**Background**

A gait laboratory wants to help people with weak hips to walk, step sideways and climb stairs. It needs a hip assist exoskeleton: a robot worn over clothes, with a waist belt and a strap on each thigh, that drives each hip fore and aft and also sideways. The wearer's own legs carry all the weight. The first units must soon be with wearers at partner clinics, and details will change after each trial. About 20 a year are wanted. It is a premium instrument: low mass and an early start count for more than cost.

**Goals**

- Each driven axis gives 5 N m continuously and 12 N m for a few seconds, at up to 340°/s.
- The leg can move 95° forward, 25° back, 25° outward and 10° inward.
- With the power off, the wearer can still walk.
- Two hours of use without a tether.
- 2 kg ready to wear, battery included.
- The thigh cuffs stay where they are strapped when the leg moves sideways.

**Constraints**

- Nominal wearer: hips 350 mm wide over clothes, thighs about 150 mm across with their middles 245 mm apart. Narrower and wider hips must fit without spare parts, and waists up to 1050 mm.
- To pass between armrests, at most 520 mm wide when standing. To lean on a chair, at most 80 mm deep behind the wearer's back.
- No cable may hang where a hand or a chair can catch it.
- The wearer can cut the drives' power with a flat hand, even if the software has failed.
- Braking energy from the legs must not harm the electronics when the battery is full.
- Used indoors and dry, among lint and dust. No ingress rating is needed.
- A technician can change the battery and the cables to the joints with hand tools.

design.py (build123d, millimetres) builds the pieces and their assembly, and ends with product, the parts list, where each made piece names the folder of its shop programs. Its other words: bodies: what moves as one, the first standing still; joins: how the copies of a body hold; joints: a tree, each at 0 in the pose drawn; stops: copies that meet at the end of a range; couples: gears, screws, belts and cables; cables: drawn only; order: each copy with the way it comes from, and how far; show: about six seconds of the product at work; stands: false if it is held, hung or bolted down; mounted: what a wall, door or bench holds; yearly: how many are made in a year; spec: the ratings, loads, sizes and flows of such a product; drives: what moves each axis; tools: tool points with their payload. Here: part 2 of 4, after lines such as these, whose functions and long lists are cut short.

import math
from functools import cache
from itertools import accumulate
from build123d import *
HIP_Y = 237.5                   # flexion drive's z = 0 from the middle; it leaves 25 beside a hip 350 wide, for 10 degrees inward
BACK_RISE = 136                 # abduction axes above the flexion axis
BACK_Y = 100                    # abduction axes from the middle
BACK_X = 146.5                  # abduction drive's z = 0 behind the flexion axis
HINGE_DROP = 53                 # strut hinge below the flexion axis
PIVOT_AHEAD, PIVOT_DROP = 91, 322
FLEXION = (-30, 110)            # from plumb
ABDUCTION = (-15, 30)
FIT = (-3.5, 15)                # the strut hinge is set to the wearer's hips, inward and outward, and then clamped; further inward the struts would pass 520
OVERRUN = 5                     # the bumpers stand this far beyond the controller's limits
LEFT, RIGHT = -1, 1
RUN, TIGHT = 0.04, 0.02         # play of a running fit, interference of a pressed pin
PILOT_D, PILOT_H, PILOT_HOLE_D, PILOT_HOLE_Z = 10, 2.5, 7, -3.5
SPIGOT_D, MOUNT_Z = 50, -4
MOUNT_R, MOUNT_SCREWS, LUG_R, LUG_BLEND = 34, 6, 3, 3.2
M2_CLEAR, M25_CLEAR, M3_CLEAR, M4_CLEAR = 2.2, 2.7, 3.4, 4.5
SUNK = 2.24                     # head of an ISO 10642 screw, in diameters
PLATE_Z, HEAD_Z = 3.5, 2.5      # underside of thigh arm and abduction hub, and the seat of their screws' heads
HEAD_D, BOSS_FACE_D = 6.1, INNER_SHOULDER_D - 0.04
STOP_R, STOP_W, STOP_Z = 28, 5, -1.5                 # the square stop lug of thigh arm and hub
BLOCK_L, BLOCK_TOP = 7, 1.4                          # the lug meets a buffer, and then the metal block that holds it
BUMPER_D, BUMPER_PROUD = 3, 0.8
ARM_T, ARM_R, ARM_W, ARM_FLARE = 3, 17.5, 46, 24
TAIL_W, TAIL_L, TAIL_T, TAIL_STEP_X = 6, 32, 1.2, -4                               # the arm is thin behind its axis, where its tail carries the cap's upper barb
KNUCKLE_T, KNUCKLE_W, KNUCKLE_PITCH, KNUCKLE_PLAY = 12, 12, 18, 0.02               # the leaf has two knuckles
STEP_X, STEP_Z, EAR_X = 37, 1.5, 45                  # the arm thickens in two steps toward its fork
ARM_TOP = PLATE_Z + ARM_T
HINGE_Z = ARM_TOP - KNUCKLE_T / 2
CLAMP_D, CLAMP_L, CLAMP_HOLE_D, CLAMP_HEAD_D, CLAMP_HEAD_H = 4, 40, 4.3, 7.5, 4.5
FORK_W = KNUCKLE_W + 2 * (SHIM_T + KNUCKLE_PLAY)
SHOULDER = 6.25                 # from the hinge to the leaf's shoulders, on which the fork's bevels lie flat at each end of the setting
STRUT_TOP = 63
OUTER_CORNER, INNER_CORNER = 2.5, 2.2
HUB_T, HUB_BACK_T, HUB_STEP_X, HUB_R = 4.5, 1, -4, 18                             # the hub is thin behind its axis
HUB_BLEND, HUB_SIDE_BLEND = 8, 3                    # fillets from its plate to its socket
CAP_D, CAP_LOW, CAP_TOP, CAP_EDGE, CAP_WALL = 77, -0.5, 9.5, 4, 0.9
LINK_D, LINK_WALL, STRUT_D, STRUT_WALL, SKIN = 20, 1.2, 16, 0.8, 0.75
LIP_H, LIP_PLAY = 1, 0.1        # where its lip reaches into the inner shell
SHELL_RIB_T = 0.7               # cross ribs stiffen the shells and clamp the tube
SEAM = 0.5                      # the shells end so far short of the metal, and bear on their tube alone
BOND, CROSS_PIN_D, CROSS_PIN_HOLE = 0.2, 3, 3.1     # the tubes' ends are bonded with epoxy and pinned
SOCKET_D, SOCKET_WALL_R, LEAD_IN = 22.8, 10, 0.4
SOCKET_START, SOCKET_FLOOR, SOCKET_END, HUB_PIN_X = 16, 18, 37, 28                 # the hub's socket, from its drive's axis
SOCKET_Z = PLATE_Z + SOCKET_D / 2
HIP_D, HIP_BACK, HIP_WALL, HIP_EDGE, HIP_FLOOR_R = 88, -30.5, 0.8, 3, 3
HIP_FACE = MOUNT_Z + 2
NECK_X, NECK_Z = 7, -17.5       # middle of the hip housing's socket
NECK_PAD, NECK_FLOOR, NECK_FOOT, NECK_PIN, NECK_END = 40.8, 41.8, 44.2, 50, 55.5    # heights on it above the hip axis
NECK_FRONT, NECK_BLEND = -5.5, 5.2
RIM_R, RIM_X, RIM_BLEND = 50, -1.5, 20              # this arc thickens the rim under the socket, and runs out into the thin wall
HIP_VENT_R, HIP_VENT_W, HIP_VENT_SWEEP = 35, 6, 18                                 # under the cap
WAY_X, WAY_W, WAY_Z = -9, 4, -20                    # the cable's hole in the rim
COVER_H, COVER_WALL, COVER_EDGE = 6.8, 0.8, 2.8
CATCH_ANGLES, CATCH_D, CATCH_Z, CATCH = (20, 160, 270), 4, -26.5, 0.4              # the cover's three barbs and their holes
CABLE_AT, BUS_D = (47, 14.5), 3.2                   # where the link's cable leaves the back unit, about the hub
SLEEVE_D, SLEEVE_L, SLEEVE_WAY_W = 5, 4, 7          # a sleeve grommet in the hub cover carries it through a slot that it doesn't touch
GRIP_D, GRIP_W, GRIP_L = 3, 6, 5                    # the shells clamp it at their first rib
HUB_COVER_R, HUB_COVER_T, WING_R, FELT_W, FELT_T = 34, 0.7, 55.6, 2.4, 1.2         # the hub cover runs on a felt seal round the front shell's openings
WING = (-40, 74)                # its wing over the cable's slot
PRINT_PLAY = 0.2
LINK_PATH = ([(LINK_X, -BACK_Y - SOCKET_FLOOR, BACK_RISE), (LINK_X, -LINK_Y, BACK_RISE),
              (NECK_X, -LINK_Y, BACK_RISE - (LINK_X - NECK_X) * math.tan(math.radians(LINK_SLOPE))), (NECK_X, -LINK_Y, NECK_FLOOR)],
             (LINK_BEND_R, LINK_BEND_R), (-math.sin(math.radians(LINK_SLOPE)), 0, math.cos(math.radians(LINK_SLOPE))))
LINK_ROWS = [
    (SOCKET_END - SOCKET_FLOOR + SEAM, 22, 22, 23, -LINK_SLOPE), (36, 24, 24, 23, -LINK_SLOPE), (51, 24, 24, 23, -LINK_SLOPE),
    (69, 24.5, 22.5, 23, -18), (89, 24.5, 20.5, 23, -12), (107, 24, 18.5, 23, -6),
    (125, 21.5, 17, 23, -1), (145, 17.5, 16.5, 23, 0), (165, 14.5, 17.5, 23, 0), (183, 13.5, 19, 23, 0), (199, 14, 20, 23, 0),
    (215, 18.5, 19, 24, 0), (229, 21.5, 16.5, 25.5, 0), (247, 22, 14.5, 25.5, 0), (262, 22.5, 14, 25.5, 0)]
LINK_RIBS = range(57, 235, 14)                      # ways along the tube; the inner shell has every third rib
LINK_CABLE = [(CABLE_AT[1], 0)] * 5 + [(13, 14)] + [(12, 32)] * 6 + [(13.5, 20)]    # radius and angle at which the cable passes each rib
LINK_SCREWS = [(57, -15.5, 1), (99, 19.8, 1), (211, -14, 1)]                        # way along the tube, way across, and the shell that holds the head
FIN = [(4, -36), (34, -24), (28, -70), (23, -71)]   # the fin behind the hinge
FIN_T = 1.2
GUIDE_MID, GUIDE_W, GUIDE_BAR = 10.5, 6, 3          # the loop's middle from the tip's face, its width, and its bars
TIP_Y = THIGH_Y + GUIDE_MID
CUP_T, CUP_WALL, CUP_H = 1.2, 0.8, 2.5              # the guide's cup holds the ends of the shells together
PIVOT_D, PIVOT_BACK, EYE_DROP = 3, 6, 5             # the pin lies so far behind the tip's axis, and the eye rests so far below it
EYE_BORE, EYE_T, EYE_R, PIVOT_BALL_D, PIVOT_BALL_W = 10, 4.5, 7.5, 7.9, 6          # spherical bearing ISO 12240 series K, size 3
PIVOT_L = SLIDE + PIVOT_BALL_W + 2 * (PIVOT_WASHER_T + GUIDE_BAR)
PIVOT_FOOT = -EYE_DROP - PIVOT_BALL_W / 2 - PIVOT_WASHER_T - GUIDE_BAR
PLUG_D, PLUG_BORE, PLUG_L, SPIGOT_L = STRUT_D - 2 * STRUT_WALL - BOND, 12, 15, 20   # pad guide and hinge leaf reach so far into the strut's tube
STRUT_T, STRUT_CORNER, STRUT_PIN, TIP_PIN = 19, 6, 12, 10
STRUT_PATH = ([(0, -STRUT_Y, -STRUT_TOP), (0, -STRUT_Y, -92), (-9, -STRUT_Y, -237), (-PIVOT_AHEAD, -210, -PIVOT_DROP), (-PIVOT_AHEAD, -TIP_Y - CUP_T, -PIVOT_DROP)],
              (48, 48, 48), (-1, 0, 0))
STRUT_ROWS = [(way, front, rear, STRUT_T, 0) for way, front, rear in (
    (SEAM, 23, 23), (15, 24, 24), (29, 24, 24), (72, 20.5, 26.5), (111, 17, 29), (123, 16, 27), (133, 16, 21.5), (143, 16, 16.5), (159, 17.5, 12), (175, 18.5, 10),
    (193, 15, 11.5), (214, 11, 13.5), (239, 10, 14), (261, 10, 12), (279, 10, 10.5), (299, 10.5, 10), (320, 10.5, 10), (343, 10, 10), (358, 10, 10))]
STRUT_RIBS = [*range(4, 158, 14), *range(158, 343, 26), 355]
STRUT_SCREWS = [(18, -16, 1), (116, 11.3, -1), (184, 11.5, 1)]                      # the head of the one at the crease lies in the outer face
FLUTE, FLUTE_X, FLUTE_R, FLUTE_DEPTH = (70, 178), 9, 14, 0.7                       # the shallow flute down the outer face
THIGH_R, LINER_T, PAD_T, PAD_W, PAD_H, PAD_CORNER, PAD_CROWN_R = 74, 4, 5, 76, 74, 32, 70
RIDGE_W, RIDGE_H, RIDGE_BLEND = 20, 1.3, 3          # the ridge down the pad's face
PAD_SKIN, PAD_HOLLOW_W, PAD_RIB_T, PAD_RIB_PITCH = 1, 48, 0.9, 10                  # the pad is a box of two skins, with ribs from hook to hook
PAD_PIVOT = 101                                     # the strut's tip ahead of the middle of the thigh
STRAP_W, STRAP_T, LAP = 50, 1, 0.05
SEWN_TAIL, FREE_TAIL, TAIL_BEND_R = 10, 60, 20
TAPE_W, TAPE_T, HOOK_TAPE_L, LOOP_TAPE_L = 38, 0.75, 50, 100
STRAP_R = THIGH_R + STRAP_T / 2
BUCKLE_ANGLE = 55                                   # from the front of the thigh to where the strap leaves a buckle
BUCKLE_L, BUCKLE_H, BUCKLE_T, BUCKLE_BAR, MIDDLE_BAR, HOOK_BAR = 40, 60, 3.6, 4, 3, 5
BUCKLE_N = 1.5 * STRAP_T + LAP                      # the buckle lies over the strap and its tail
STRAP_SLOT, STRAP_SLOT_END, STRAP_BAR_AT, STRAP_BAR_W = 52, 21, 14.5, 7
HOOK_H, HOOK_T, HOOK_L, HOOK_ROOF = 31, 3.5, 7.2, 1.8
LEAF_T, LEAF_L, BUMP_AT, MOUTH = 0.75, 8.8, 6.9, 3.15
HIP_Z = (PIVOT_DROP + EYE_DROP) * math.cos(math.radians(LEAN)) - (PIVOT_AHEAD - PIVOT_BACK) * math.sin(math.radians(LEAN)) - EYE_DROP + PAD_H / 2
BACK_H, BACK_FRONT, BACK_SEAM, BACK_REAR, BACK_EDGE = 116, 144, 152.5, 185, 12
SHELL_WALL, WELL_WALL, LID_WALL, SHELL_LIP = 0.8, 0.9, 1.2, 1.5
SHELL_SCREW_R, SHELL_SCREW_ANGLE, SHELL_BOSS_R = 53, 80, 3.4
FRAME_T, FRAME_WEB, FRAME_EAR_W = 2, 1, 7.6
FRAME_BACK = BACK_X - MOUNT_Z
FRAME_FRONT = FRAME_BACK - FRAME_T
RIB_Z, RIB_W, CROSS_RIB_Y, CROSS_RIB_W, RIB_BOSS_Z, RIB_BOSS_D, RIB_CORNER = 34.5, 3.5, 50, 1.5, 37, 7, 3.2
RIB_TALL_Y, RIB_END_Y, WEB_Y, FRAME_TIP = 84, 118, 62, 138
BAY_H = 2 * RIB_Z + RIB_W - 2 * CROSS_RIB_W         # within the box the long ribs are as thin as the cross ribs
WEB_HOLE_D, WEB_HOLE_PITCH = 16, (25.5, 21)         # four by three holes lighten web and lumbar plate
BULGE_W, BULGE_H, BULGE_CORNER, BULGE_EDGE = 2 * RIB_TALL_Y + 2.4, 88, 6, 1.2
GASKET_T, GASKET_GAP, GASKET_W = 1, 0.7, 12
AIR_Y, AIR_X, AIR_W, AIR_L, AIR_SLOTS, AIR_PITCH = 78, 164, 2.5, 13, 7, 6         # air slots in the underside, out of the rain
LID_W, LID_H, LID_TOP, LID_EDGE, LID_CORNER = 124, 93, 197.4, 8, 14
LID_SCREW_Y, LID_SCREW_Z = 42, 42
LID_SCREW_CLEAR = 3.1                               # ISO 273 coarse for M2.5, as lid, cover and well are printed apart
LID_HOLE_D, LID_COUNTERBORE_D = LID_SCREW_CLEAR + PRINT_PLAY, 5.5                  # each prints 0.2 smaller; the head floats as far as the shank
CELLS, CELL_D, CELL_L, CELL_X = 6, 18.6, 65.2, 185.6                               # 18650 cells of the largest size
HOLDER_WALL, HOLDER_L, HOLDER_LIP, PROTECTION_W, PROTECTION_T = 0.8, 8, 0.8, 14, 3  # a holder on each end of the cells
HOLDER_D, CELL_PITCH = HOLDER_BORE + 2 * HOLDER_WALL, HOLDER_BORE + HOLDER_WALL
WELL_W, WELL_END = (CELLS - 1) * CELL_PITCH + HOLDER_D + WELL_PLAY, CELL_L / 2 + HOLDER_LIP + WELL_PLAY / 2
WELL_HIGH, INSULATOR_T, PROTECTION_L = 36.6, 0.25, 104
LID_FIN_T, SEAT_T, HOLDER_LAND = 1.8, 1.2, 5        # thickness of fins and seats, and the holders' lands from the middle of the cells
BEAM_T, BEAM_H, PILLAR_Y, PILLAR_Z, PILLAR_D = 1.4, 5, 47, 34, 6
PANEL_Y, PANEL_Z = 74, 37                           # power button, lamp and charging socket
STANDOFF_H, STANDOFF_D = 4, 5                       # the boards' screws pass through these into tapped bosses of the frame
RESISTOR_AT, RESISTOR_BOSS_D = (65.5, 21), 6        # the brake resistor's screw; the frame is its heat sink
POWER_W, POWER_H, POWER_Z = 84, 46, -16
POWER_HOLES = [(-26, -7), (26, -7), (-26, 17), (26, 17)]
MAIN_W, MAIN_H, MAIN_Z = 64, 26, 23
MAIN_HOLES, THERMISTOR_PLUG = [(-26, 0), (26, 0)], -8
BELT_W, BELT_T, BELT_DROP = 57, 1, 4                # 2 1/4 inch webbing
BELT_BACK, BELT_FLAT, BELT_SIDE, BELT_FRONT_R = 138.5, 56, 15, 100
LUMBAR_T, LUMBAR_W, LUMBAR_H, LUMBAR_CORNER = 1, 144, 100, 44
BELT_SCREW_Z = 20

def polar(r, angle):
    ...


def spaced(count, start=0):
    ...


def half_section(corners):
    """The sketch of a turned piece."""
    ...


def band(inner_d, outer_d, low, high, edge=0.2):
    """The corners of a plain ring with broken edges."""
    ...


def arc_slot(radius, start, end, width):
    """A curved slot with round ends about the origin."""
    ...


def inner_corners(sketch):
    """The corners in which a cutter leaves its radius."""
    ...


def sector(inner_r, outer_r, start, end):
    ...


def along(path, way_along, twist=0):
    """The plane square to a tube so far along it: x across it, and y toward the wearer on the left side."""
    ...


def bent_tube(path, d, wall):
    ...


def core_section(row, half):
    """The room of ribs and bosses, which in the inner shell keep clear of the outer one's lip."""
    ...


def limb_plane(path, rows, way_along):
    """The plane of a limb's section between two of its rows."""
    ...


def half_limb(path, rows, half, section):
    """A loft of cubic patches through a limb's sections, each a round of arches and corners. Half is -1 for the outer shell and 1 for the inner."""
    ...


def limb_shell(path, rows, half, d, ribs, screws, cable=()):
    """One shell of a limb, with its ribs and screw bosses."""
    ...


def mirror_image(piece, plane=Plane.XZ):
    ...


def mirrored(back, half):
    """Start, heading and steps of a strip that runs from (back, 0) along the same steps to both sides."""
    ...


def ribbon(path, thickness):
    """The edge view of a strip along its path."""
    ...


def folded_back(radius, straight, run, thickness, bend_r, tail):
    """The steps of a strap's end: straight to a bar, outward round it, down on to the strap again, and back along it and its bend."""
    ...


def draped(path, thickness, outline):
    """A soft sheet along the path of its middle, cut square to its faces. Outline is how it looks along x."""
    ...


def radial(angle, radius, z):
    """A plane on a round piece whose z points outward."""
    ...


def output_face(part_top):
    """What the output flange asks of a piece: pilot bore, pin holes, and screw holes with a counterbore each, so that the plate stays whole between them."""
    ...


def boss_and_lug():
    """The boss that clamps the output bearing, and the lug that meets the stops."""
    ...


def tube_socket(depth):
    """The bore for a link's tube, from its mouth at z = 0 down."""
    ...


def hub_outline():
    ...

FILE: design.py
def make_abduction_hub():
    plate, top = PLATE_Z + HUB_T, PLATE_Z + SOCKET_D
    with BuildPart() as hub:
        extrude(Pos(0, 0, PLATE_Z) * hub_outline(), SOCKET_D, dir=(0, 0, 1))
        with BuildSketch(Plane.XZ) as side:
            Polygon((-HUB_R - 1, 0), (SOCKET_END, 0), (SOCKET_END, top), (SOCKET_START, top), (SOCKET_START, plate), (HUB_STEP_X, plate),
                    (HUB_STEP_X, PLATE_Z + HUB_BACK_T), (-HUB_R - 1, PLATE_Z + HUB_BACK_T), align=None)
            fillet(corners_at(side, [(SOCKET_START, plate)]), HUB_BLEND)
        extrude(amount=SOCKET_END, both=True, mode=Mode.INTERSECT)
        with BuildSketch(Plane.YZ) as end:
            Rectangle(2 * HUB_R + 2, plate, align=(Align.CENTER, Align.MIN))
            Rectangle(SOCKET_D, top, align=(Align.CENTER, Align.MIN))
            fillet(corners_at(end, [(way * SOCKET_D / 2, top) for way in (-1, 1)]), SOCKET_WALL_R)
            fillet(corners_at(end, [(way * SOCKET_D / 2, plate) for way in (-1, 1)]), HUB_SIDE_BLEND)
        extrude(amount=SOCKET_END, both=True, mode=Mode.INTERSECT)
        add(boss_and_lug())
        add(output_face(top), mode=Mode.SUBTRACT)
        with Locations(Plane.YZ.offset(SOCKET_END)), Locations((0, SOCKET_Z)):
            add(tube_socket(SOCKET_END - SOCKET_FLOOR), mode=Mode.SUBTRACT)
        with Locations(Plane.XZ), Locations((HUB_PIN_X, SOCKET_Z)):
            Hole(CROSS_PIN_HOLE / 2, SOCKET_D)
    return hub.part


KNUCKLE_END = HINGE_DROP + KNUCKLE_T / 2
FORK_X = HINGE_DROP - KNUCKLE_T / 2 - INNER_CORNER - 0.5
EAR_LOW = ARM_TOP - KNUCKLE_T


def corners_at(sketch, points):
    return [v for v in sketch.vertices() if any(math.dist((v.X, abs(v.Y)), p) < 0.01 for p in points)]


@cache
def arm_outline():
    ear, tongue = (KNUCKLE_PITCH + FORK_W) / 2, (KNUCKLE_PITCH - FORK_W) / 2
    upper = [(-TAIL_L, TAIL_W / 2), (-ARM_R - 1, TAIL_W / 2), (-ARM_R * 0.6, ARM_R), (ARM_FLARE, ARM_W / 2), (KNUCKLE_END, ARM_W / 2),
             (KNUCKLE_END, ear), (FORK_X, ear), (FORK_X, tongue), (KNUCKLE_END, tongue)]
    with BuildSketch() as sketch:
        Polygon(*[(x, -y) for x, y in upper], *upper[::-1], align=None)
        fillet(corners_at(sketch, upper[2:4]), ARM_R * 0.7)
        fillet(corners_at(sketch, upper[1:2]), ARM_R * 0.3)
        fillet(corners_at(sketch, upper[4:5]), OUTER_CORNER)
        fillet(corners_at(sketch, upper[6:8]), INNER_CORNER)
        fillet(corners_at(sketch, [upper[0], upper[5], upper[8]]), 0.5)
    return sketch.sketch


def bevel_of(angle):
    """How far down the fork's end a bevel runs, so that it lies flat on the leaf's shoulder at that setting."""
    slope = math.radians(abs(angle))
    return KNUCKLE_T / 2 - (SHOULDER - KNUCKLE_T / 2 * math.cos(slope)) / math.sin(slope)


def make_thigh_arm():
    (inward, inward_w), (outward, outward_w) = ((bevel_of(angle), bevel_of(angle) * math.tan(math.radians(abs(angle)))) for angle in FIT)
    with BuildPart() as arm:
        extrude(Pos(0, 0, ARM_TOP) * arm_outline(), KNUCKLE_T, dir=(0, 0, -1))
        with BuildSketch(Plane.XZ.offset(-ARM_W)):
            Polygon((-TAIL_L, PLATE_Z), (STEP_X, PLATE_Z), (STEP_X, STEP_Z), (EAR_X, STEP_Z), (EAR_X, EAR_LOW), (KNUCKLE_END - inward_w, EAR_LOW), (KNUCKLE_END, EAR_LOW + inward),
                    (KNUCKLE_END, ARM_TOP - outward), (KNUCKLE_END - outward_w, ARM_TOP), (TAIL_STEP_X, ARM_TOP), (TAIL_STEP_X, PLATE_Z + TAIL_T), (-TAIL_L, PLATE_Z + TAIL_T), align=None)
        extrude(amount=2 * ARM_W, mode=Mode.INTERSECT)
        add(boss_and_lug())
        add(output_face(ARM_TOP), mode=Mode.SUBTRACT)
        with Locations(Plane.XZ.offset(ARM_W / 2)), Locations((HINGE_DROP, HINGE_Z)):      # the clamp screw is threaded into the far ear
            CounterBoreHole(CLAMP_HOLE_D / 2, CLAMP_HEAD_D / 2, CLAMP_HEAD_H, (ARM_W + KNUCKLE_PITCH) / 2)
            Hole(CLAMP_D / 2, ARM_W)
    return arm.part


LEAF_BAR = STRUT_TOP - HINGE_DROP
LEAF_WALL, LEAF_POCKET_W = 1, 12                    # the bar is hollow beside the tube


@cache
def leaf_outline():
    with BuildSketch() as sketch:
        RectangleRounded(ARM_W, STRUT_T, STRUT_CORNER)
    return sketch.sketch


@cache
def leaf_pockets():
    with BuildSketch() as sketch:
        with GridLocations(ARM_W - 2 * LEAF_WALL - LEAF_POCKET_W, 0, 2, 1):
            RectangleRounded(LEAF_POCKET_W, STRUT_T - 2 * LEAF_WALL, STRUT_CORNER - LEAF_WALL)
    return sketch.sketch


def plug(foot, length):
    """The corners of a hollow plug for the strut's tube, from its root round to its floor."""
    return [(PLUG_D / 2, foot), (PLUG_D / 2, foot + length, LEAD_IN), (PLUG_BORE / 2, foot + length), (PLUG_BORE / 2, foot)]


def make_hinge_leaf():
    """The hinge's axis is x, and z points down the strut."""
    with BuildPart() as leaf:
        with BuildSketch(*[Plane.YZ.offset(way * KNUCKLE_PITCH / 2) for way in (-1, 1)]):
            Circle(KNUCKLE_T / 2)
            Rectangle(KNUCKLE_T, SHOULDER, align=(Align.CENTER, Align.MIN))
            Circle(CLAMP_HOLE_D / 2, mode=Mode.SUBTRACT)
        extrude(amount=KNUCKLE_W / 2, both=True)
        extrude(Pos(0, 0, SHOULDER) * leaf_outline(), LEAF_BAR - SHOULDER)
        extrude(Pos(0, 0, SHOULDER + LEAF_WALL) * leaf_pockets(), LEAF_BAR, mode=Mode.SUBTRACT)
        revolve(half_section(plug(LEAF_BAR, SPIGOT_L)), Axis.Z)
        with Locations(Plane.XZ), Locations((0, LEAF_BAR + STRUT_PIN)):
            Hole(CROSS_PIN_HOLE / 2, PLUG_D)
    return leaf.part


SPRING_L, SPRING_T, SPRING_SLIT, POST_L, BARB, BARB_L = 15, 1.6, 0.8, 3, 0.6, 4    # the cap's three spring arms


def make_hip_cap():
    barbs = [(Pos(-TAIL_L, 0) * Rot(0, 0, 180), 1), *((Pos(ARM_FLARE, way * ARM_W / 2) * Rot(0, 0, way * 90), way) for way in (-1, 1))]
    roof, ledge = CAP_TOP - CAP_WALL, PLATE_Z - 0.05
    with BuildPart() as cap:
        for wall, mode in ((0, Mode.ADD), (CAP_WALL, Mode.SUBTRACT)):
            revolve(rounded_drum(CAP_D / 2 - wall, CAP_LOW, CAP_TOP - wall, CAP_EDGE - wall), Axis.Z, mode=mode)
        with Locations((0, 0, ARM_TOP)):
            Box(CAP_D, ARM_W + PRINT_PLAY, CAP_TOP, align=(Align.MIN, Align.CENTER, Align.MAX), mode=Mode.SUBTRACT)
        # a ring rests on the arm, and a spigot in the arm's bore keeps the cap from sliding off its barbs
        revolve(half_section(band(BOSS_FACE_D - 2 * CAP_WALL, BOSS_FACE_D, ARM_TOP, roof + 0.3, 0.1)), Axis.Z)
        revolve(half_section(band(PILOT_HOLE_D, PILOT_D - PRINT_PLAY, PILOT_H + PRINT_PLAY, roof + 0.4, 0.3)), Axis.Z)
        for place, way in barbs:
            for middle, length, top in (((SPRING_L - BARB_L / 2) / 2, SPRING_L + BARB_L / 2, roof - SPRING_SLIT), (SPRING_L + POST_L / 2, POST_L, roof + 0.1)):
                with Locations(place * Pos(0, way * middle, ledge)):
                    Box(SPRING_T, length, top - ledge, align=(Align.MIN, Align.CENTER, Align.MIN))
        with BuildSketch(*[Plane(place * Plane.XZ.location) for place, _ in barbs]):
            Polygon((-BARB, ledge), (-BARB, ledge - 0.3), (0.3, ledge - 1.8), (SPRING_T, ledge - 1.8), (SPRING_T, ledge), align=None)
        extrude(amount=BARB_L / 2, both=True)
        revolve(rounded_drum(CAP_D / 2, CAP_LOW, CAP_TOP, CAP_EDGE), Axis.Z, mode=Mode.INTERSECT)
    return cap.part


# ================================================================ curved link, hip housing and its cover
def hip_plane(side):
    """A flexion drive's housing, about the middle of the hip axis: x backward."""
    return Plane((0, side * HIP_Y, 0), x_dir=(1, 0, 0), z_dir=(0, side, 0))


def back_plane(side, rise=BACK_RISE):
    """An abduction drive, about the middle of the hip axis: x outward."""
    return Plane((BACK_X, side * BACK_Y, rise), x_dir=(0, side, 0), z_dir=(-1, 0, 0))


HIP_STOPS = (-90 - FLEXION[1] - OVERRUN, -90 - FLEXION[0] + OVERRUN)                # where the lug meets a buffer, on the left drive
BACK_STOPS = (ABDUCTION[0] - OVERRUN, ABDUCTION[1] + OVERRUN)
HIP_VENTS = spaced(MOUNT_SCREWS, 180 / MOUNT_SCREWS)[3:]                            # the face stays whole on the socket's side
INSERT_L, INSERT_D, INSERT_HOLE, GLUE = 4, 3.5, 3.45, 0.05                           # inserts are heat-set in ABS, whose holes print 0.2 smaller, and glued in resin


def beside_lug(stops, gap):
    """The places so far beyond the lug's side at its two stops."""
    return [Rot(0, 0, angle) * Pos(STOP_R, way * (STOP_W / 2 + gap)) for angle, way in zip(stops, (-1, 1))]


def stop_blocks(stops, seats=True):
    with BuildSketch() as sketch:
        with Locations(*beside_lug(stops, BUMPER_PROUD + BLOCK_L / 2)):
            Rectangle(STOP_W, BLOCK_L)
        if seats:
            with Locations(*beside_lug(stops, BUMPER_D / 2)):
                Circle((BUMPER_D + GLUE) / 2, mode=Mode.SUBTRACT)
    return sketch.sketch


def rounded_drum(radius, low, high, edge, top=True):
    """The half section of a drum with one round edge."""
    with BuildSketch(Plane.XZ) as section:
        with Locations((0, low)):
            Rectangle(radius, high - low, align=Align.MIN)
        fillet(section.vertices().group_by(Axis.Y)[-1 if top else 0].sort_by(Axis.X)[-1], edge)
    return section.sketch


def on_drum(sketch):
    return [v for v in sketch.vertices() if abs(Vector(v).length - HIP_D / 2) < 0.01 and abs(v.Y) > 1]


@cache
def drum_outline(top=NECK_FOOT, fin=False):
    """The left hip housing with the foot of its socket up to that height."""
    with BuildSketch() as sketch:
        Circle(HIP_D / 2)
        with Locations((NECK_X, 0)):
            Rectangle(SOCKET_D + 0.6, NECK_END + 1, align=(Align.CENTER, Align.MIN))
        if fin:
            Polygon(*FIN[::-1], align=None)
            fillet(sketch.vertices().sort_by(Axis.Y)[:2], 2)
        fillet(on_drum(sketch), NECK_BLEND)
        with Locations((0, top)):
            Rectangle(HIP_D, HIP_D, align=(Align.CENTER, Align.MIN), mode=Mode.SUBTRACT)
    return sketch.sketch


@cache
def drum_room():
    """The room of the drive, with a thicker wall under the socket."""
    with BuildSketch() as sketch:
        Circle(HIP_D / 2 - HIP_WALL - RIM_BLEND)
        with Locations((RIM_X, NECK_PAD - RIM_R)):
            Circle(RIM_R - RIM_BLEND, mode=Mode.INTERSECT)
        offset(amount=RIM_BLEND)
    return sketch.sketch


NECK = Plane((NECK_X, NECK_END, NECK_Z), x_dir=(1, 0, 0), z_dir=(0, 1, 0))


@cache
def make_left_hip_housing():
    """It holds the flexion drive and its stops, and gives the motor's heat to the air."""
    with BuildPart() as room:
        extrude(Pos(0, 0, MOUNT_Z) * drum_room(), MOUNT_Z - HIP_BACK, dir=(0, 0, -1))
        fillet(room.edges().group_by(Axis.Z)[-1], HIP_FLOOR_R)
    with BuildPart() as housing:
        revolve(rounded_drum(HIP_D / 2, HIP_BACK, HIP_FACE, HIP_EDGE), Axis.Z)
        extrude(Pos(0, 0, HIP_BACK) * drum_outline(), NECK_FRONT - HIP_BACK, dir=(0, 0, 1))
        extrude(Pos(0, 0, HIP_BACK) * drum_outline(fin=True), FIN_T, dir=(0, 0, 1))
        with BuildSketch(NECK):
            Circle(SOCKET_D / 2)
        extrude(amount=NECK_FOOT - NECK_END)
        extrude(Pos(0, 0, HIP_FACE) * stop_blocks(HIP_STOPS), BLOCK_TOP - HIP_FACE, dir=(0, 0, 1))
        add(room.part, mode=Mode.SUBTRACT)
        add(NECK * tube_socket(NECK_END - NECK_FLOOR), mode=Mode.SUBTRACT)
        with BuildSketch(Plane.XY.offset(HIP_FACE)):
            Circle((SPIGOT_D + 0.1) / 2)
            with PolarLocations(MOUNT_R, MOUNT_SCREWS):
                Circle(M3_CLEAR / 2)
            add([arc_slot(HIP_VENT_R, angle - HIP_VENT_SWEEP, angle + HIP_VENT_SWEEP, HIP_VENT_W) for angle in HIP_VENTS])
        extrude(amount=MOUNT_Z - HIP_FACE, mode=Mode.SUBTRACT)
        with Locations((NECK_X, NECK_PIN, NECK_Z)):
            Hole(CROSS_PIN_HOLE / 2, SOCKET_D)
        with Locations(Plane.XZ.offset(-NECK_FOOT)), Locations((WAY_X, WAY_Z)):
            Hole(WAY_W / 2, 2 * WAY_W)
        with Locations(*[radial(angle, HIP_D / 2, CATCH_Z) for angle in CATCH_ANGLES]):
            Cylinder(CATCH_D / 2, 4 * HIP_WALL, mode=Mode.SUBTRACT)
    return housing.part


def make_right_hip_housing():
    return mirror_image(make_left_hip_housing())


TONGUE_R, TONGUE_W, TONGUE_T = 42.5, 12, 1.2        # the cover's spring tongues
CENTRING_W, CENTRING_H, CENTRING_ANGLES = 1.6, 2, (30, 150, 210, 330)              # the ribs that centre it in the thin part of the rim


def make_hip_cover():
    low, bore = HIP_BACK - COVER_H, HIP_D / 2 - HIP_WALL
    with BuildPart() as cover:
        for wall, mode in ((0, Mode.ADD), (COVER_WALL, Mode.SUBTRACT)):
            revolve(rounded_drum(HIP_D / 2 - wall, low + wall, HIP_BACK, COVER_EDGE - wall, top=False), Axis.Z, mode=mode)
        with BuildSketch(*[Plane.XZ.rotated((0, 0, angle)) for angle in CENTRING_ANGLES]):
            Polygon((bore - 2, low + 0.4), (bore + 0.4, low + 2), (bore + 0.4, HIP_BACK), (bore - PRINT_PLAY / 2, HIP_BACK), (bore - PRINT_PLAY / 2, HIP_BACK + CENTRING_H - 0.6),
                    (bore - 0.7, HIP_BACK + CENTRING_H), (bore - 2, HIP_BACK + CENTRING_H), align=None)
        extrude(amount=CENTRING_W / 2, both=True)
        with BuildSketch(*[Plane.XZ.rotated((0, 0, angle)) for angle in CATCH_ANGLES]):
            with Locations((TONGUE_R, low + COVER_WALL * 0.8)):
                Rectangle(TONGUE_T, CATCH_Z + CATCH_D / 2 - low - COVER_WALL, align=(Align.MAX, Align.MIN))
        extrude(amount=TONGUE_W / 2, both=True)
        with BuildSketch(*[Plane.XZ.rotated((0, 0, angle)) for angle in CATCH_ANGLES]):
            Polygon((TONGUE_R, CATCH_Z - 2.2), (bore - 0.1, CATCH_Z - 1.6), (bore + CATCH, CATCH_Z - 1.6), (bore + CATCH, CATCH_Z - 1.2), (TONGUE_R, CATCH_Z + 1.5), align=None)
        extrude(amount=1, both=True)
    return cover.part


@cache
def make_left_link():
    with BuildPart() as link:
        add(bent_tube(LINK_PATH, LINK_D, LINK_WALL))
        with Locations(back_plane(LEFT) * Plane.XZ.location * Pos(HUB_PIN_X, SOCKET_Z), hip_plane(LEFT) * Pos(NECK_X, NECK_PIN, NECK_Z)):
            Hole(CROSS_PIN_HOLE / 2, LINK_D)
    return link.part


@cache
def link_shell(half):
    """The left link's outer (-1) or inner (1) shell. The cable lies in the ribs' notches, and three screws open the shells to renew it."""
    hip, root = hip_plane(LEFT), back_plane(LEFT)
    with BuildPart() as shell:
        add(limb_shell(LINK_PATH, LINK_ROWS, half, LINK_D, LINK_RIBS, LINK_SCREWS, LINK_CABLE))
        with BuildSketch(limb_plane(LINK_PATH, LINK_ROWS, LINK_RIBS[0]).offset(-SHELL_RIB_T)):      # the cable's clamp
            with Locations((CABLE_AT[1], half * (GRIP_W / 4 + LIP_PLAY))):
                Rectangle(GRIP_W, GRIP_W / 2 - 2 * LIP_PLAY)
            with Locations((CABLE_AT[1], 0)):
                Circle(GRIP_D / 2, mode=Mode.SUBTRACT)
        extrude(amount=GRIP_L)
        with BuildSketch(hip):
            add(drum_outline())
            offset(amount=SEAM)
        extrude(amount=HIP_BACK - 1, mode=Mode.SUBTRACT)
        if half < 0:
            with BuildSketch(root):     # the hub cover closes this window
                RectangleRounded(2 * (WING_R + SEAM), 2 * CABLE_AT[1] + SLEEVE_WAY_W + 1, 2)
            extrude(amount=SOCKET_Z - WAY_W, mode=Mode.SUBTRACT)
        else:
            with Locations(hip * Pos(NECK_X, NECK_PIN, HIP_BACK)):
                Hole(CROSS_PIN_D / 2 + SEAM, 3)
    return shell.part


def make_right_link():
    return mirror_image(make_left_link())


def make_left_outer_link_shell():
    return link_shell(-1)


def make_left_inner_link_shell():
    return link_shell(1)


def make_right_outer_link_shell():
    return mirror_image(link_shell(-1))


def make_right_inner_link_shell():
    return mirror_image(link_shell(1))


# ================================================================ thigh strut, pad, buckle and strap
def arm_plane(side):
    """A thigh arm that hangs plumb, about the middle of the hip axis: x downward."""
    return Plane((0, side * HIP_Y, 0), x_dir=(0, 0, -1), z_dir=(0, side, 0))


def tip_plane(side):
    """The face of a strut's tip: x upward, z toward the pad."""
    return Plane((-PIVOT_AHEAD, side * TIP_Y, -PIVOT_DROP), x_dir=(0, 0, 1), z_dir=(0, -side, 0))


STRUT_PIN_PLANE = along(STRUT_PATH, STRUT_PIN) * Plane.XZ.location
TIP_PIN_PLACE = Pos(0, 0, -TIP_PIN) * Rot(90, 0, 0)

@cache
def make_left_strut():
    with BuildPart() as strut:
        add(bent_tube(STRUT_PATH, STRUT_D, STRUT_WALL))
        with Locations(STRUT_PIN_PLANE, tip_plane(LEFT) * TIP_PIN_PLACE):
            Hole(CROSS_PIN_HOLE / 2, STRUT_D)
    return strut.part


def flute(radius):
    """A round-ended bar that lies along the strut's outer face."""
    axis_z = HINGE_Z + STRUT_T / 2 - FLUTE_DEPTH + FLUTE_R
    with BuildPart() as bar:
        with BuildSketch(arm_plane(LEFT).offset(axis_z)):
            with Locations((sum(FLUTE) / 2, FLUTE_X)):
                SlotCenterToCenter(FLUTE[1] - FLUTE[0], 2 * radius)
            split(bisect_by=Plane.XZ.offset(-FLUTE_X))
        revolve(axis=Axis(arm_plane(LEFT).from_local_coords((0, FLUTE_X, axis_z)), arm_plane(LEFT).x_dir))
    return bar.part


@cache
def strut_shell(half):
    """The left strut's outer (-1) or inner (1) shell."""
    with BuildPart() as shell:
        add(limb_shell(STRUT_PATH, STRUT_ROWS, half, STRUT_D, STRUT_RIBS, STRUT_SCREWS))
        if half < 0:
            add(flute(FLUTE_R + SKIN) & half_limb(STRUT_PATH, STRUT_ROWS, half, core_section))
            add(flute(FLUTE_R), mode=Mode.SUBTRACT)
        else:
            with Locations(STRUT_PIN_PLANE, tip_plane(LEFT) * TIP_PIN_PLACE):
                Hole(CROSS_PIN_D / 2 + SEAM, STRUT_T)
    return shell.part


def make_right_strut():
    return mirror_image(make_left_strut())


def make_left_outer_strut_shell():
    return strut_shell(-1)


def make_left_inner_strut_shell():
    return strut_shell(1)


def make_right_outer_strut_shell():
    return mirror_image(strut_shell(-1))


def make_right_inner_strut_shell():
    return mirror_image(strut_shell(1))


@cache
def cup_outline(wall=CUP_WALL):
    """The left guide's cup."""
    across = along(STRUT_PATH, STRUT_ROWS[-1][0]).x_dir
    with BuildSketch() as sketch:
        RectangleRounded(sum(STRUT_ROWS[-1][1:3]), STRUT_T, STRUT_CORNER, rotation=math.degrees(math.atan2(across.X, across.Z)))
        offset(amount=PRINT_PLAY + wall)
    return sketch.sketch


@cache
def guide_outline():
    back, nose = PIVOT_BACK - EYE_R - 0.8, PIVOT_BACK + GUIDE_W / 2
    jaw = [(0, back - GUIDE_BAR), (0, nose), (GUIDE_BAR, nose), (GUIDE_BAR, back)]
    with BuildSketch() as sketch:
        Polygon(*[(PIVOT_FOOT + PIVOT_L - x, y) for x, y in jaw], *[(PIVOT_FOOT + x, y) for x, y in jaw[::-1]], align=None)
        fillet(sketch.vertices().group_by(Axis.Y)[1], INNER_CORNER)
        fillet(sketch.vertices().group_by(Axis.Y)[0], GUIDE_BAR + 1)
        fillet(sketch.vertices().group_by(Axis.Y)[-1], 0.8)
    return sketch.sketch


@cache
def make_left_pad_guide():
    with BuildPart() as guide:
        extrude(guide_outline(), GUIDE_MID, dir=(0, 0, 1))
        extrude(cup_outline(), GUIDE_MID, dir=(0, 0, 1), mode=Mode.INTERSECT)
        extrude(Pos(0, 0, GUIDE_MID) * guide_outline(), GUIDE_W / 2, both=True)
        extrude(cup_outline(), CUP_T + CUP_H, dir=(0, 0, -1))
        extrude(Pos(0, 0, -CUP_T) * cup_outline(0), CUP_H, dir=(0, 0, -1), mode=Mode.SUBTRACT)
        revolve(half_section([(r, -z, *edge) for r, z, *edge in plug(CUP_T, PLUG_L)]), Axis.Z)
        with Locations(Plane.YZ), Locations((PIVOT_BACK, GUIDE_MID)):
            Hole((PIVOT_D + GLUE) / 2, PIVOT_L)
        with Locations(TIP_PIN_PLACE):
            Hole(CROSS_PIN_HOLE / 2, PLUG_D)
    return guide.part


def make_right_pad_guide():
    return mirror_image(make_left_pad_guide())


def make_spherical(ball):
    """The ball of the pad's bearing, or its ring."""
    with BuildPart() as part:
        Cylinder(EYE_BORE / 2, PIVOT_BALL_W if ball else EYE_T)
        Sphere((PIVOT_BALL_D + (0 if ball else RUN)) / 2, mode=Mode.INTERSECT if ball else Mode.SUBTRACT)
        Hole((PIVOT_D + RUN) / 2, PIVOT_BALL_W)
    return part.part


# A buckle's place about the middle of the thigh: x along the strap toward the pad, y along the thigh, z outward
BUCKLE_PLACES = [Rot(0, 0, way * BUCKLE_ANGLE) * Plane((-STRAP_R, 0, 0), x_dir=(0, way, 0), z_dir=(-1, 0, 0)).location for way in (1, -1)]
STRAP_FOLD = (BUCKLE_N + BUCKLE_T + STRAP_T / 2) / 2
STRAP_BAR_RUN = STRAP_BAR_W - BUCKLE_T
STRAP_START, STRAP_HEADING, STRAP_STEPS = mirrored(STRAP_R, [
    (STRAP_R, 180 - BUCKLE_ANGLE), *folded_back(STRAP_FOLD, STRAP_BAR_AT + STRAP_BAR_RUN / 2, STRAP_BAR_RUN, STRAP_T, STRAP_R, SEWN_TAIL)])
# The free tail runs straight on from its buckle, until it has risen over both tapes
TAIL_R = STRAP_R + STRAP_T + 2 * TAPE_T
TAIL_RISE = math.degrees(math.acos((STRAP_R + STRAP_T + LAP - TAIL_BEND_R) / (TAIL_R - TAIL_BEND_R)))
STRAP_PATH = (STRAP_START, STRAP_HEADING, [*STRAP_STEPS[:-2], (STRAP_STEPS[-2][0] + (TAIL_R - TAIL_BEND_R) * math.sin(math.radians(TAIL_RISE)),),
                                           (TAIL_BEND_R, -TAIL_RISE), (TAIL_R, -math.degrees(FREE_TAIL / TAIL_R))])
PAD_R = THIGH_R + LINER_T


@cache
def pad_outline(less=0):
    with BuildSketch() as sketch:
        RectangleRounded(PAD_W - 2 * less, PAD_H - 2 * less, PAD_CORNER - less)
    return sketch.sketch


def pad_section(skin=0):
    """The pad lies on the thigh, and its face is crowned."""
    with BuildSketch() as sketch:
        add(sector(PAD_R + skin, 2 * PAD_R, 148, 212))
        with Locations((PAD_CROWN_R - PAD_R - PAD_T, 0)):
            Circle(PAD_CROWN_R - skin, mode=Mode.INTERSECT)
    return sketch.sketch


def make_thigh_pad():
    bar, over, floor = BUCKLE_L - HOOK_BAR, BUCKLE_N + BUCKLE_T + PRINT_PLAY, BUCKLE_N - PRINT_PLAY
    foot = lambda radius: (BUCKLE_L + 4, math.sqrt(radius ** 2 - (BUCKLE_L + 4) ** 2) - STRAP_R)
    leaf = [(bar, floor), (BUCKLE_L + 0.7, floor), (bar + BUMP_AT - 0.2, over - MOUTH), (bar + BUMP_AT + 0.1, over - MOUTH), (bar + LEAF_L, floor),
            (bar + LEAF_L, floor - LEAF_T), (bar + 0.3, floor - LEAF_T), (bar, floor - LEAF_T - 0.4)]
    hook = [foot(PAD_R + 0.3), (bar - HOOK_T, -2.2), (bar - HOOK_T, over + HOOK_ROOF), (bar + HOOK_L, over + HOOK_ROOF), (bar + HOOK_L, over), (bar, over),
            *leaf, (bar + 0.3, -0.5), foot(PAD_R + HOOK_T)]
    crest, rows = -PAD_R - PAD_T - RIDGE_H, [k * PAD_RIB_PITCH - EYE_DROP for k in range(-2, 4)]
    with BuildSketch() as across:
        add(pad_section())
        with Locations((crest, 0)):
            Trapezoid(RIDGE_W + PAD_T / 2, PAD_T - PAD_SKIN, 45, rotation=90, align=(Align.CENTER, Align.MAX))
        fillet([v for v in across.vertices() if 1 < abs(v.Y) < RIDGE_W], RIDGE_BLEND)
    with BuildPart() as hollow:
        with BuildSketch(*[Plane.XY.offset(z) for z in rows]):
            add(pad_section(PAD_SKIN))
            Rectangle(4 * PAD_R, PAD_HOLLOW_W, mode=Mode.INTERSECT)
        extrude(amount=(PAD_RIB_PITCH - PAD_RIB_T) / 2, both=True)
        with Locations((-PAD_R, 0, -EYE_DROP)):
            Box(PAD_R, RIDGE_W, PAD_RIB_PITCH, mode=Mode.SUBTRACT)
    with BuildPart() as pad:
        extrude(across.sketch, PAD_H, both=True)
        extrude(Plane.YZ * pad_outline(), 2 * PAD_R, both=True, mode=Mode.INTERSECT)
        add(hollow.part, mode=Mode.SUBTRACT)
        with BuildSketch(*[Plane(place * Plane.XZ.location) for place in BUCKLE_PLACES]) as section:
            Polygon(*hook[::-1], align=None)
            fillet(section.vertices().group_by(Axis.Y)[-1], 1.2)
        extrude(amount=HOOK_H / 2, both=True)
        with BuildSketch(Plane.XY.offset(-EYE_DROP)):       # the eye, whose seat is reamed
            with Locations((PIVOT_BACK - PAD_PIVOT, 0)):
                Circle(EYE_R)
                Rectangle(PAD_PIVOT - PIVOT_BACK + crest + RIDGE_H, 2 * EYE_R, align=(Align.MIN, Align.CENTER))
                Circle((EYE_BORE - TIGHT) / 2, mode=Mode.SUBTRACT)
        extrude(amount=EYE_T / 2, both=True)
    return pad.part


LINER_PATH = (polar(PAD_R - LINER_T / 2, 140), 230, [(PAD_R - LINER_T / 2, 80)])


def make_pad_liner():
    with BuildPart() as liner:
        add(draped(LINER_PATH, LINER_T, pad_outline(2)))
    return liner.part


def make_buckle():
    with BuildPart() as buckle:
        with BuildSketch(Plane.XY.offset(BUCKLE_N)) as frame:
            Rectangle(BUCKLE_L, BUCKLE_H, align=(Align.MIN, Align.CENTER))
            fillet(frame.vertices().group_by(Axis.X)[-1], 13)
            fillet(frame.vertices().group_by(Axis.X)[0], 4)
            with Locations((BUCKLE_BAR, 0)):
                RectangleRounded(STRAP_SLOT_END - BUCKLE_BAR, STRAP_SLOT, 1.2, align=(Align.MIN, Align.CENTER), mode=Mode.SUBTRACT)
            with Locations((STRAP_SLOT_END + MIDDLE_BAR, 0)):
                RectangleRounded(BUCKLE_L - STRAP_SLOT_END - MIDDLE_BAR - HOOK_BAR, HOOK_H + 3, 1.2, align=(Align.MIN, Align.CENTER), mode=Mode.SUBTRACT)
        extrude(amount=BUCKLE_T)
        fillet(buckle.edges().group_by(Axis.Z)[-1], 1)
        with BuildSketch(Plane.XZ) as bar:
            with Locations((STRAP_BAR_AT, BUCKLE_N + BUCKLE_T / 2)):
                Rectangle(STRAP_BAR_W, BUCKLE_T)
            chamfer(bar.vertices().group_by(Axis.Y)[0], 0.9)
            fillet(bar.vertices().group_by(Axis.Y)[-1], 1.6)
        extrude(amount=(STRAP_SLOT + BUCKLE_BAR) / 2, both=True)
    return buckle.part


def make_thigh_strap():
    with BuildPart() as strap:
        extrude(ribbon(STRAP_PATH, STRAP_T), STRAP_W / 2, both=True)
    return strap.part


def make_tape(layer, length):
    """The loop tape on the strap (layer 0), or the hook tape under the end of its tail (1)."""
    inner_r = STRAP_R + STRAP_T / 2 + layer * TAPE_T
    start = 180 - BUCKLE_ANGLE - TAIL_RISE - layer * math.degrees((FREE_TAIL - length) / TAIL_R)
    with BuildPart() as tape:
        extrude(sector(inner_r, inner_r + TAPE_T, start - math.degrees(length / TAIL_R), start), TAPE_W / 2, both=True)
    return tape.part


# ================================================================ back unit, drawn face down: z is the robot's x, x its y, y its z
BACK_PLANE = Plane((0, 0, HIP_Z + BACK_RISE), x_dir=(0, 1, 0), z_dir=(1, 0, 0))
POD_SCREW = polar(SHELL_SCREW_R, SHELL_SCREW_ANGLE)
SHELL_SCREWS = [(side * x, way * y) for way in (-1, 1) for side, x, y in ((LEFT, BACK_Y + POD_SCREW[0], POD_SCREW[1]), (0, 0, SHELL_SCREW_R), (RIGHT, BACK_Y + POD_SCREW[0], POD_SCREW[1]))]
BELT_SCREWS = [(side * CROSS_RIB_Y, way * BELT_SCREW_Z - BELT_DROP) for way in (-1, 1) for side in (LEFT, RIGHT)]
LUMBAR_SCREWS = [(side * CROSS_RIB_Y, way * RIB_BOSS_Z) for way in (-1, 1) for side in (LEFT, 0, RIGHT)]
MIDDLE_SCREWS = SHELL_SCREWS[1::3]
LID_SCREWS = [(side * LID_SCREW_Y, way * LID_SCREW_Z) for way in (-1, 1) for side in (LEFT, RIGHT)]
STANDOFFS = [(x, POWER_Z + y) for x, y in POWER_HOLES] + [(x, MAIN_Z + y) for x, y in MAIN_HOLES]
PANEL = {"power": (-PANEL_Y, PANEL_Z), "lamp": (PANEL_Y + 16, PANEL_Z + 4), "socket": (PANEL_Y, -PANEL_Z)}
PANEL_HOLE_D, LAMP_HOLE_D = 8.2, 3.1
PLUG_WINDOW_W, PLUG_WINDOW_H, PLUG_WINDOW_Z, LEAD_SLOT_W = 44, 34, -3, 12          # two fingers reach the battery's plug from the well
WELL_FLOOR, WELL_STEP, WELL_TOP = CELL_X - HOLDER_D / 2, CELL_X - PROTECTION_W / 2 - 0.3, BACK_REAR - SHELL_WALL
BOSS_FRONT = BELT_BACK + LUMBAR_T
BULGE_X = BOSS_FRONT + GASKET_GAP
RIB_FRONT, RIB_LOW = BULGE_X + SHELL_WALL, BACK_X - BLOCK_TOP
WEB_HOLES = [tuple(place.position)[:2] for place in GridLocations(*WEB_HOLE_PITCH, 4, 3)]
CELL_AT = [(k - (CELLS - 1) / 2) * CELL_PITCH for k in range(CELLS)]
STOP_WAY = (62, 49)             # where the stop button's lead enters through its grommet
CABLE_R, CABLE_ANGLE = math.hypot(*CABLE_AT), math.degrees(math.atan2(*CABLE_AT[::-1]))


def pill(wall=0):
    with BuildSketch() as sketch:
        SlotCenterToCenter(2 * BACK_Y, BACK_H - 2 * wall)
    return sketch.sketch


def tub(outline, low, high, edge, top=True):
    """A block of that outline with its upper or lower edge rounded."""
    with BuildPart() as block:
        extrude(Pos(0, 0, low) * outline, high - low)
        fillet(block.edges().group_by(Axis.Z)[-1 if top else 0], edge)
    return block.part


def shell_bosses():
    with BuildSketch() as sketch:
        for x, y in SHELL_SCREWS:
            out = Vector(x - max(-BACK_Y, min(BACK_Y, x)), y).normalized()
            SlotCenterPoint(Vector(x, y) + out * SHELL_BOSS_R, (x, y), 2 * SHELL_BOSS_R)
        add(pill(SHELL_WALL / 2), mode=Mode.INTERSECT)
    return sketch.sketch


def on_both_drives(sketch):
    """What is drawn about one abduction drive, and its mirror image about the other."""
    with BuildSketch() as both:
        with Locations((BACK_Y, 0)):
            add(sketch)
        mirror(about=Plane.YZ)
    return both.sketch


@cache
def frame_outline():
    with BuildSketch() as sketch:
        upper = [(FRAME_TIP, 0), *((side * (RIB_END_Y + 0.3), RIB_Z + RIB_W / 2 + 0.3) for side in (RIGHT, LEFT))]
        Polygon(*upper, *[(-x, -y) for x, y in upper], align=None)
        fillet(corners_at(sketch, [(side * FRAME_TIP, 0) for side in (LEFT, RIGHT)]), 5)
        for x, y in SHELL_SCREWS:
            SlotCenterPoint((x, (y + math.copysign(RIB_Z, y)) / 2), (x, y), FRAME_EAR_W)
        with Locations(*LUMBAR_SCREWS):
            Circle(RIB_BOSS_D / 2 + 0.3)
        fillet(inner_corners(sketch), RIB_CORNER)
    return sketch.sketch


@cache
def frame_ribs():
    with BuildSketch() as sketch:
        with GridLocations(0, 2 * RIB_Z, 1, 2):
            Rectangle(2 * RIB_END_Y, RIB_W)
        Rectangle(2 * CROSS_RIB_Y + CROSS_RIB_W, 2 * RIB_Z)
        with GridLocations(CROSS_RIB_Y, 0, 2, 1):
            RectangleRounded(CROSS_RIB_Y - CROSS_RIB_W, BAY_H, RIB_BOSS_D / 2, mode=Mode.SUBTRACT)
        with Locations(*LUMBAR_SCREWS, *BELT_SCREWS):
            Circle(RIB_BOSS_D / 2)
        fillet(inner_corners(sketch), RIB_CORNER)
    return sketch.sketch


@cache
def frame_bays():
    """Between the ribs the frame is thinned to a web."""
    with BuildSketch() as sketch:
        RectangleRounded(2 * WEB_Y, 2 * RIB_Z - RIB_W, RIB_CORNER)
        Rectangle(2 * CROSS_RIB_Y, BAY_H)
        add(frame_ribs(), mode=Mode.SUBTRACT)
    return sketch.sketch


@cache
def frame_bosses():
    """They give the screws of the boards and the brake resistor their length of thread."""
    with BuildSketch() as sketch:
        for points, d in ((STANDOFFS, STANDOFF_D), ([RESISTOR_AT], RESISTOR_BOSS_D)):
            with Locations(*points):
                Circle(d / 2)
    return sketch.sketch


def make_back_frame():
    with BuildPart() as frame:
        extrude(Pos(0, 0, FRAME_FRONT) * frame_outline(), FRAME_T, dir=(0, 0, 1))
        extrude(Pos(0, 0, FRAME_FRONT) * frame_bays(), FRAME_T - FRAME_WEB, dir=(0, 0, 1), mode=Mode.SUBTRACT)
        extrude(Pos(0, 0, RIB_FRONT) * frame_ribs(), FRAME_FRONT - RIB_FRONT, dir=(0, 0, 1))
        with Locations(*[(side * (RIB_TALL_Y + BACK_H / 2), 0, RIB_LOW) for side in (LEFT, RIGHT)]):        # the ribs' ends pass under the front shell
            Box(BACK_H, BACK_H, 2 * (RIB_LOW - RIB_FRONT), align=(Align.CENTER, Align.CENTER, Align.MAX), mode=Mode.SUBTRACT)
        extrude(Pos(0, 0, RIB_LOW) * on_both_drives(stop_blocks(BACK_STOPS)), FRAME_FRONT - RIB_LOW, dir=(0, 0, 1))
        extrude(Pos(0, 0, RIB_LOW) * frame_bosses(), FRAME_BACK - RIB_LOW, dir=(0, 0, 1))
        with BuildSketch(Plane.XY.offset(BOSS_FRONT)):
            with Locations(*LUMBAR_SCREWS, *BELT_SCREWS):
                Circle(RIB_BOSS_D / 2)
        extrude(amount=RIB_FRONT - BOSS_FRONT)
        with BuildSketch(Plane.XY.offset(BOSS_FRONT)):
            with GridLocations(2 * BACK_Y, 0, 2, 1):
                Circle((SPIGOT_D + 0.1) / 2)
                with PolarLocations(MOUNT_R, MOUNT_SCREWS):
                    Circle(M3_CLEAR / 2)
            for points, d in ((SHELL_SCREWS, M25_CLEAR), (BELT_SCREWS + LUMBAR_SCREWS, 4), (STANDOFFS, 2.5), ([RESISTOR_AT], 3), (WEB_HOLES, WEB_HOLE_D)):
                with Locations(*points):
                    Circle(d / 2)
        extrude(amount=FRAME_BACK - BOSS_FRONT, mode=Mode.SUBTRACT)
    return frame.part


def bulge_outline(wall=0):
    with BuildSketch() as sketch:
        RectangleRounded(BULGE_W - 2 * wall, BULGE_H - 2 * wall, BULGE_CORNER - wall)
        with GridLocations(2 * BACK_Y, 0, 2, 1):
            Circle(HUB_COVER_R + SEAM + wall, mode=Mode.SUBTRACT)
        fillet([v for v in sketch.vertices() if 1 < abs(v.Y) < RIB_Z], 2 - wall)
    return sketch.sketch


def make_front_shell():
    with BuildSketch() as ways:     # for the hub with its stop lug, and for the link's cable
        Circle(HUB_COVER_R - FELT_W - PRINT_PLAY)
        add(arc_slot(CABLE_R, CABLE_ANGLE + BACK_STOPS[0], CABLE_ANGLE + BACK_STOPS[1], SLEEVE_WAY_W))
    with BuildPart() as shell:
        for wall, mode in ((0, Mode.ADD), (SHELL_WALL, Mode.SUBTRACT)):
            add(tub(pill(wall), BACK_FRONT + wall, BACK_SEAM, 2 - wall, top=False), mode=mode)
            add(tub(bulge_outline(wall), BULGE_X + wall, BACK_SEAM, BULGE_EDGE - wall, top=False), mode=mode)
        with BuildSketch(Plane.XY.offset(BACK_FRONT + SHELL_WALL / 2)):
            with Locations(*SHELL_SCREWS):
                Circle(SHELL_BOSS_R)
        extrude(amount=FRAME_FRONT - BACK_FRONT - SHELL_WALL / 2)
        with BuildSketch(Plane.XY.offset(BULGE_X)):
            add(on_both_drives(ways.sketch))
            for points, d in ((LUMBAR_SCREWS + BELT_SCREWS, RIB_BOSS_D + 2 * PRINT_PLAY), ([STOP_WAY], SLEEVE_D + GLUE)):
                with Locations(*points):
                    Circle(d / 2)
        extrude(amount=BACK_FRONT + SHELL_WALL - BULGE_X, mode=Mode.SUBTRACT)
        with Locations(*[Pos(*point, BACK_FRONT) * Rot(180, 0, 0) for point in SHELL_SCREWS]):
            CounterSinkHole(M25_CLEAR / 2, SUNK * 2.5 / 2, BACK_SEAM - BACK_FRONT, counter_sink_angle=90)
    return shell.part


def make_lumbar_gasket():
    with BuildPart() as gasket:
        with BuildSketch():
            for more, mode in ((GASKET_W, Mode.ADD), (-GASKET_W, Mode.SUBTRACT)):
                RectangleRounded(2 * CROSS_RIB_Y + more, 2 * RIB_BOSS_Z + more, GASKET_W / 2, mode=mode)
            with Locations(*LUMBAR_SCREWS, *BELT_SCREWS):
                Circle(RIB_BOSS_D / 2, mode=Mode.SUBTRACT)
        extrude(amount=GASKET_T)
    return gasket.part


def winged(radius, wing_r, start, end, corner):
    """A circle with a wing over the way of the link's cable."""
    with BuildSketch() as sketch:
        Circle(radius)
        add(sector(radius / 2, wing_r, start, end))
        fillet([v for v in sketch.vertices() if abs(v.Y) > 0.01], corner)
    return sketch.sketch


def make_hub_felt():
    with BuildPart() as felt:
        with BuildSketch():
            room = winged(HUB_COVER_R - FELT_W, WING_R - FELT_W, CABLE_ANGLE + BACK_STOPS[0] - OVERRUN, CABLE_ANGLE + BACK_STOPS[1] + OVERRUN, SLEEVE_WAY_W / 2)
            offset(room, FELT_W)
            add(room, mode=Mode.SUBTRACT)
        extrude(amount=FELT_T / 2, both=True)
    return felt.part


@cache
def make_left_hub_cover():
    """It turns with the hub, flush with its underside, and covers the felt over the whole range."""
    with BuildPart() as cover:
        extrude(Pos(0, 0, PLATE_Z) * winged(HUB_COVER_R, WING_R, *WING, SLEEVE_WAY_W / 2), HUB_COVER_T, dir=(0, 0, 1))
        with Locations((HUB_PIN_X + 2, 0, PLATE_Z)):
            Box(SOCKET_WALL_R, SOCKET_D + PRINT_PLAY + 2 * HUB_COVER_T, HUB_T, align=(Align.CENTER, Align.CENTER, Align.MIN))
        with BuildSketch():
            offset(hub_outline(), GLUE)
            with Locations(CABLE_AT):
                Circle((SLEEVE_D + GLUE) / 2)
        extrude(amount=SOCKET_Z, mode=Mode.SUBTRACT)
    return cover.part


def make_right_hub_cover():
    return mirror_image(make_left_hub_cover())


def well_outline(wall=0):
    with BuildSketch() as sketch:
        with Locations((0, (WELL_HIGH - WELL_END) / 2)):
            RectangleRounded(WELL_W + 2 * wall, WELL_HIGH + WELL_END + 2 * wall, 1 + wall)
    return sketch.sketch


def make_rear_cover():
    with BuildPart() as cover:
        add(tub(pill(), BACK_SEAM, BACK_REAR, BACK_EDGE))
        add(tub(pill(SHELL_WALL), BACK_SEAM, WELL_TOP, BACK_EDGE - SHELL_WALL), mode=Mode.SUBTRACT)
        # lip, bosses, the battery's window, air slots and panel holes
        for outside, height in ((SHELL_WALL / 2, 1), (SHELL_WALL + PRINT_PLAY, -SHELL_LIP)):
            with BuildSketch(Plane.XY.offset(BACK_SEAM)):
                add(pill(outside))
                add(pill(2 * SHELL_WALL + PRINT_PLAY), mode=Mode.SUBTRACT)
            extrude(amount=height)
        extrude(Pos(0, 0, BACK_SEAM) * shell_bosses(), INSERT_L + 1.5)
        with Locations(*[(*point, FRAME_BACK) for point in SHELL_SCREWS]):
            Cylinder(SHELL_BOSS_R - 0.1, BACK_SEAM - FRAME_BACK, align=(Align.CENTER, Align.CENTER, Align.MIN))
            Hole((INSERT_D + GLUE) / 2, INSERT_L + 2)
        with BuildSketch(Plane.XY.offset(WELL_TOP)):
            add(well_outline())
            with Locations(*LID_SCREWS):
                Circle(LID_SCREW_CLEAR / 2)
            for name, point in PANEL.items():
                with Locations(point):
                    Circle((LAMP_HOLE_D if name == "lamp" else PANEL_HOLE_D) / 2)
        extrude(amount=SHELL_WALL, mode=Mode.SUBTRACT)
        with BuildSketch(Plane.XZ.offset(BACK_H / 2)):
            with Locations((-AIR_Y, AIR_X), (AIR_Y, AIR_X)), GridLocations(AIR_PITCH, 0, AIR_SLOTS, 1):
                SlotOverall(AIR_L, AIR_W, rotation=90)
        extrude(amount=-2 * SHELL_WALL, mode=Mode.SUBTRACT)
    return cover.part


def make_battery_well():
    under = WELL_FLOOR - WELL_WALL
    with BuildPart() as well:
        extrude(Pos(0, 0, under) * well_outline(WELL_WALL), WELL_TOP - under)
        with BuildSketch(Plane.XY.offset(WELL_TOP)):
            with Locations(*LID_SCREWS):
                Circle(SHELL_BOSS_R + 0.2)
            with GridLocations(2 * LID_SCREW_Y, 0, 2, 1):
                Rectangle(INSERT_D, 2 * LID_SCREW_Z)
        extrude(amount=-INSERT_L - 1.5)
        with BuildSketch(Plane.XY.offset(WELL_FLOOR)):
            RectangleRounded(WELL_W, 2 * WELL_END, 1)
        extrude(amount=CELL_D, mode=Mode.SUBTRACT)
        extrude(Pos(0, 0, WELL_STEP) * well_outline(), CELL_D, mode=Mode.SUBTRACT)
        for end, top in ((WELL_END, WELL_STEP), (CELL_L / 2 - PRINT_PLAY, CELL_X - HOLDER_LAND)):
            with BuildSketch(Plane.XY.offset(WELL_FLOOR)):
                with GridLocations(CELL_PITCH, 2 * end - HOLDER_LAND, CELLS - 1, 2):
                    Rectangle(SEAT_T, HOLDER_LAND)
            extrude(amount=top - WELL_FLOOR)
        with BuildSketch(Plane.XY.offset(under)):
            with Locations((0, WELL_HIGH + WELL_WALL - BEAM_T / 2), (0, -WELL_END - WELL_WALL + BEAM_T / 2)):
                Rectangle(2 * PILLAR_Y, BEAM_T)
        extrude(amount=-BEAM_H)
        for radius, mode in ((PILLAR_D / 2, Mode.ADD), (PILLAR_D / 2 - WELL_WALL, Mode.SUBTRACT)):
            with BuildSketch(Plane.XY.offset(FRAME_BACK)):
                with GridLocations(2 * PILLAR_Y, 2 * PILLAR_Z, 2, 2):
                    Circle(radius)
            extrude(amount=under - FRAME_BACK, mode=mode)
        with BuildSketch(Plane.XY.offset(under)):
            with Locations((0, PLUG_WINDOW_Z)):
                RectangleRounded(PLUG_WINDOW_W, PLUG_WINDOW_H, 6)
            Rectangle(LEAD_SLOT_W, WELL_HIGH, align=(Align.CENTER, Align.MIN))
        extrude(amount=CELL_D, both=True, mode=Mode.SUBTRACT)
        with Locations(*[(*point, WELL_TOP) for point in LID_SCREWS]):
            Hole(INSERT_HOLE / 2, CELL_D)
    return well.part


LID_GRIP = 3.2


def make_battery_lid():
    with BuildSketch() as outline:
        RectangleRounded(LID_W, LID_H, LID_CORNER)
    with BuildSketch() as room:
        RectangleRounded(LID_W - 2 * LID_WALL, LID_H - 2 * LID_WALL, LID_CORNER - LID_WALL)
    with BuildPart() as lid:
        add(tub(room.sketch, BACK_REAR, LID_TOP - LID_WALL, LID_EDGE - LID_WALL))
        with Locations(*[(*point, BACK_REAR) for point in LID_SCREWS]):
            Cylinder(LID_COUNTERBORE_D / 2 + LID_WALL, 2 * CELL_D, mode=Mode.SUBTRACT)
        with Locations((0, CELL_L / 2, CELL_X + HOLDER_LAND)), GridLocations(CELL_PITCH, 0, CELLS - 1, 1):       # fins between the cells
            Box(LID_FIN_T, LID_H, CELL_D, align=(Align.CENTER, Align.MAX, Align.MIN), mode=Mode.SUBTRACT)
        hollow = lid.part
        add(tub(outline.sketch, BACK_REAR, LID_TOP, LID_EDGE), mode=Mode.REPLACE)
        add(hollow, mode=Mode.SUBTRACT)
        with Locations(*[(*point, LID_TOP) for point in LID_SCREWS]):
            CounterBoreHole(LID_HOLE_D / 2, LID_COUNTERBORE_D / 2, LID_TOP - BACK_REAR - LID_GRIP)
    return lid.part
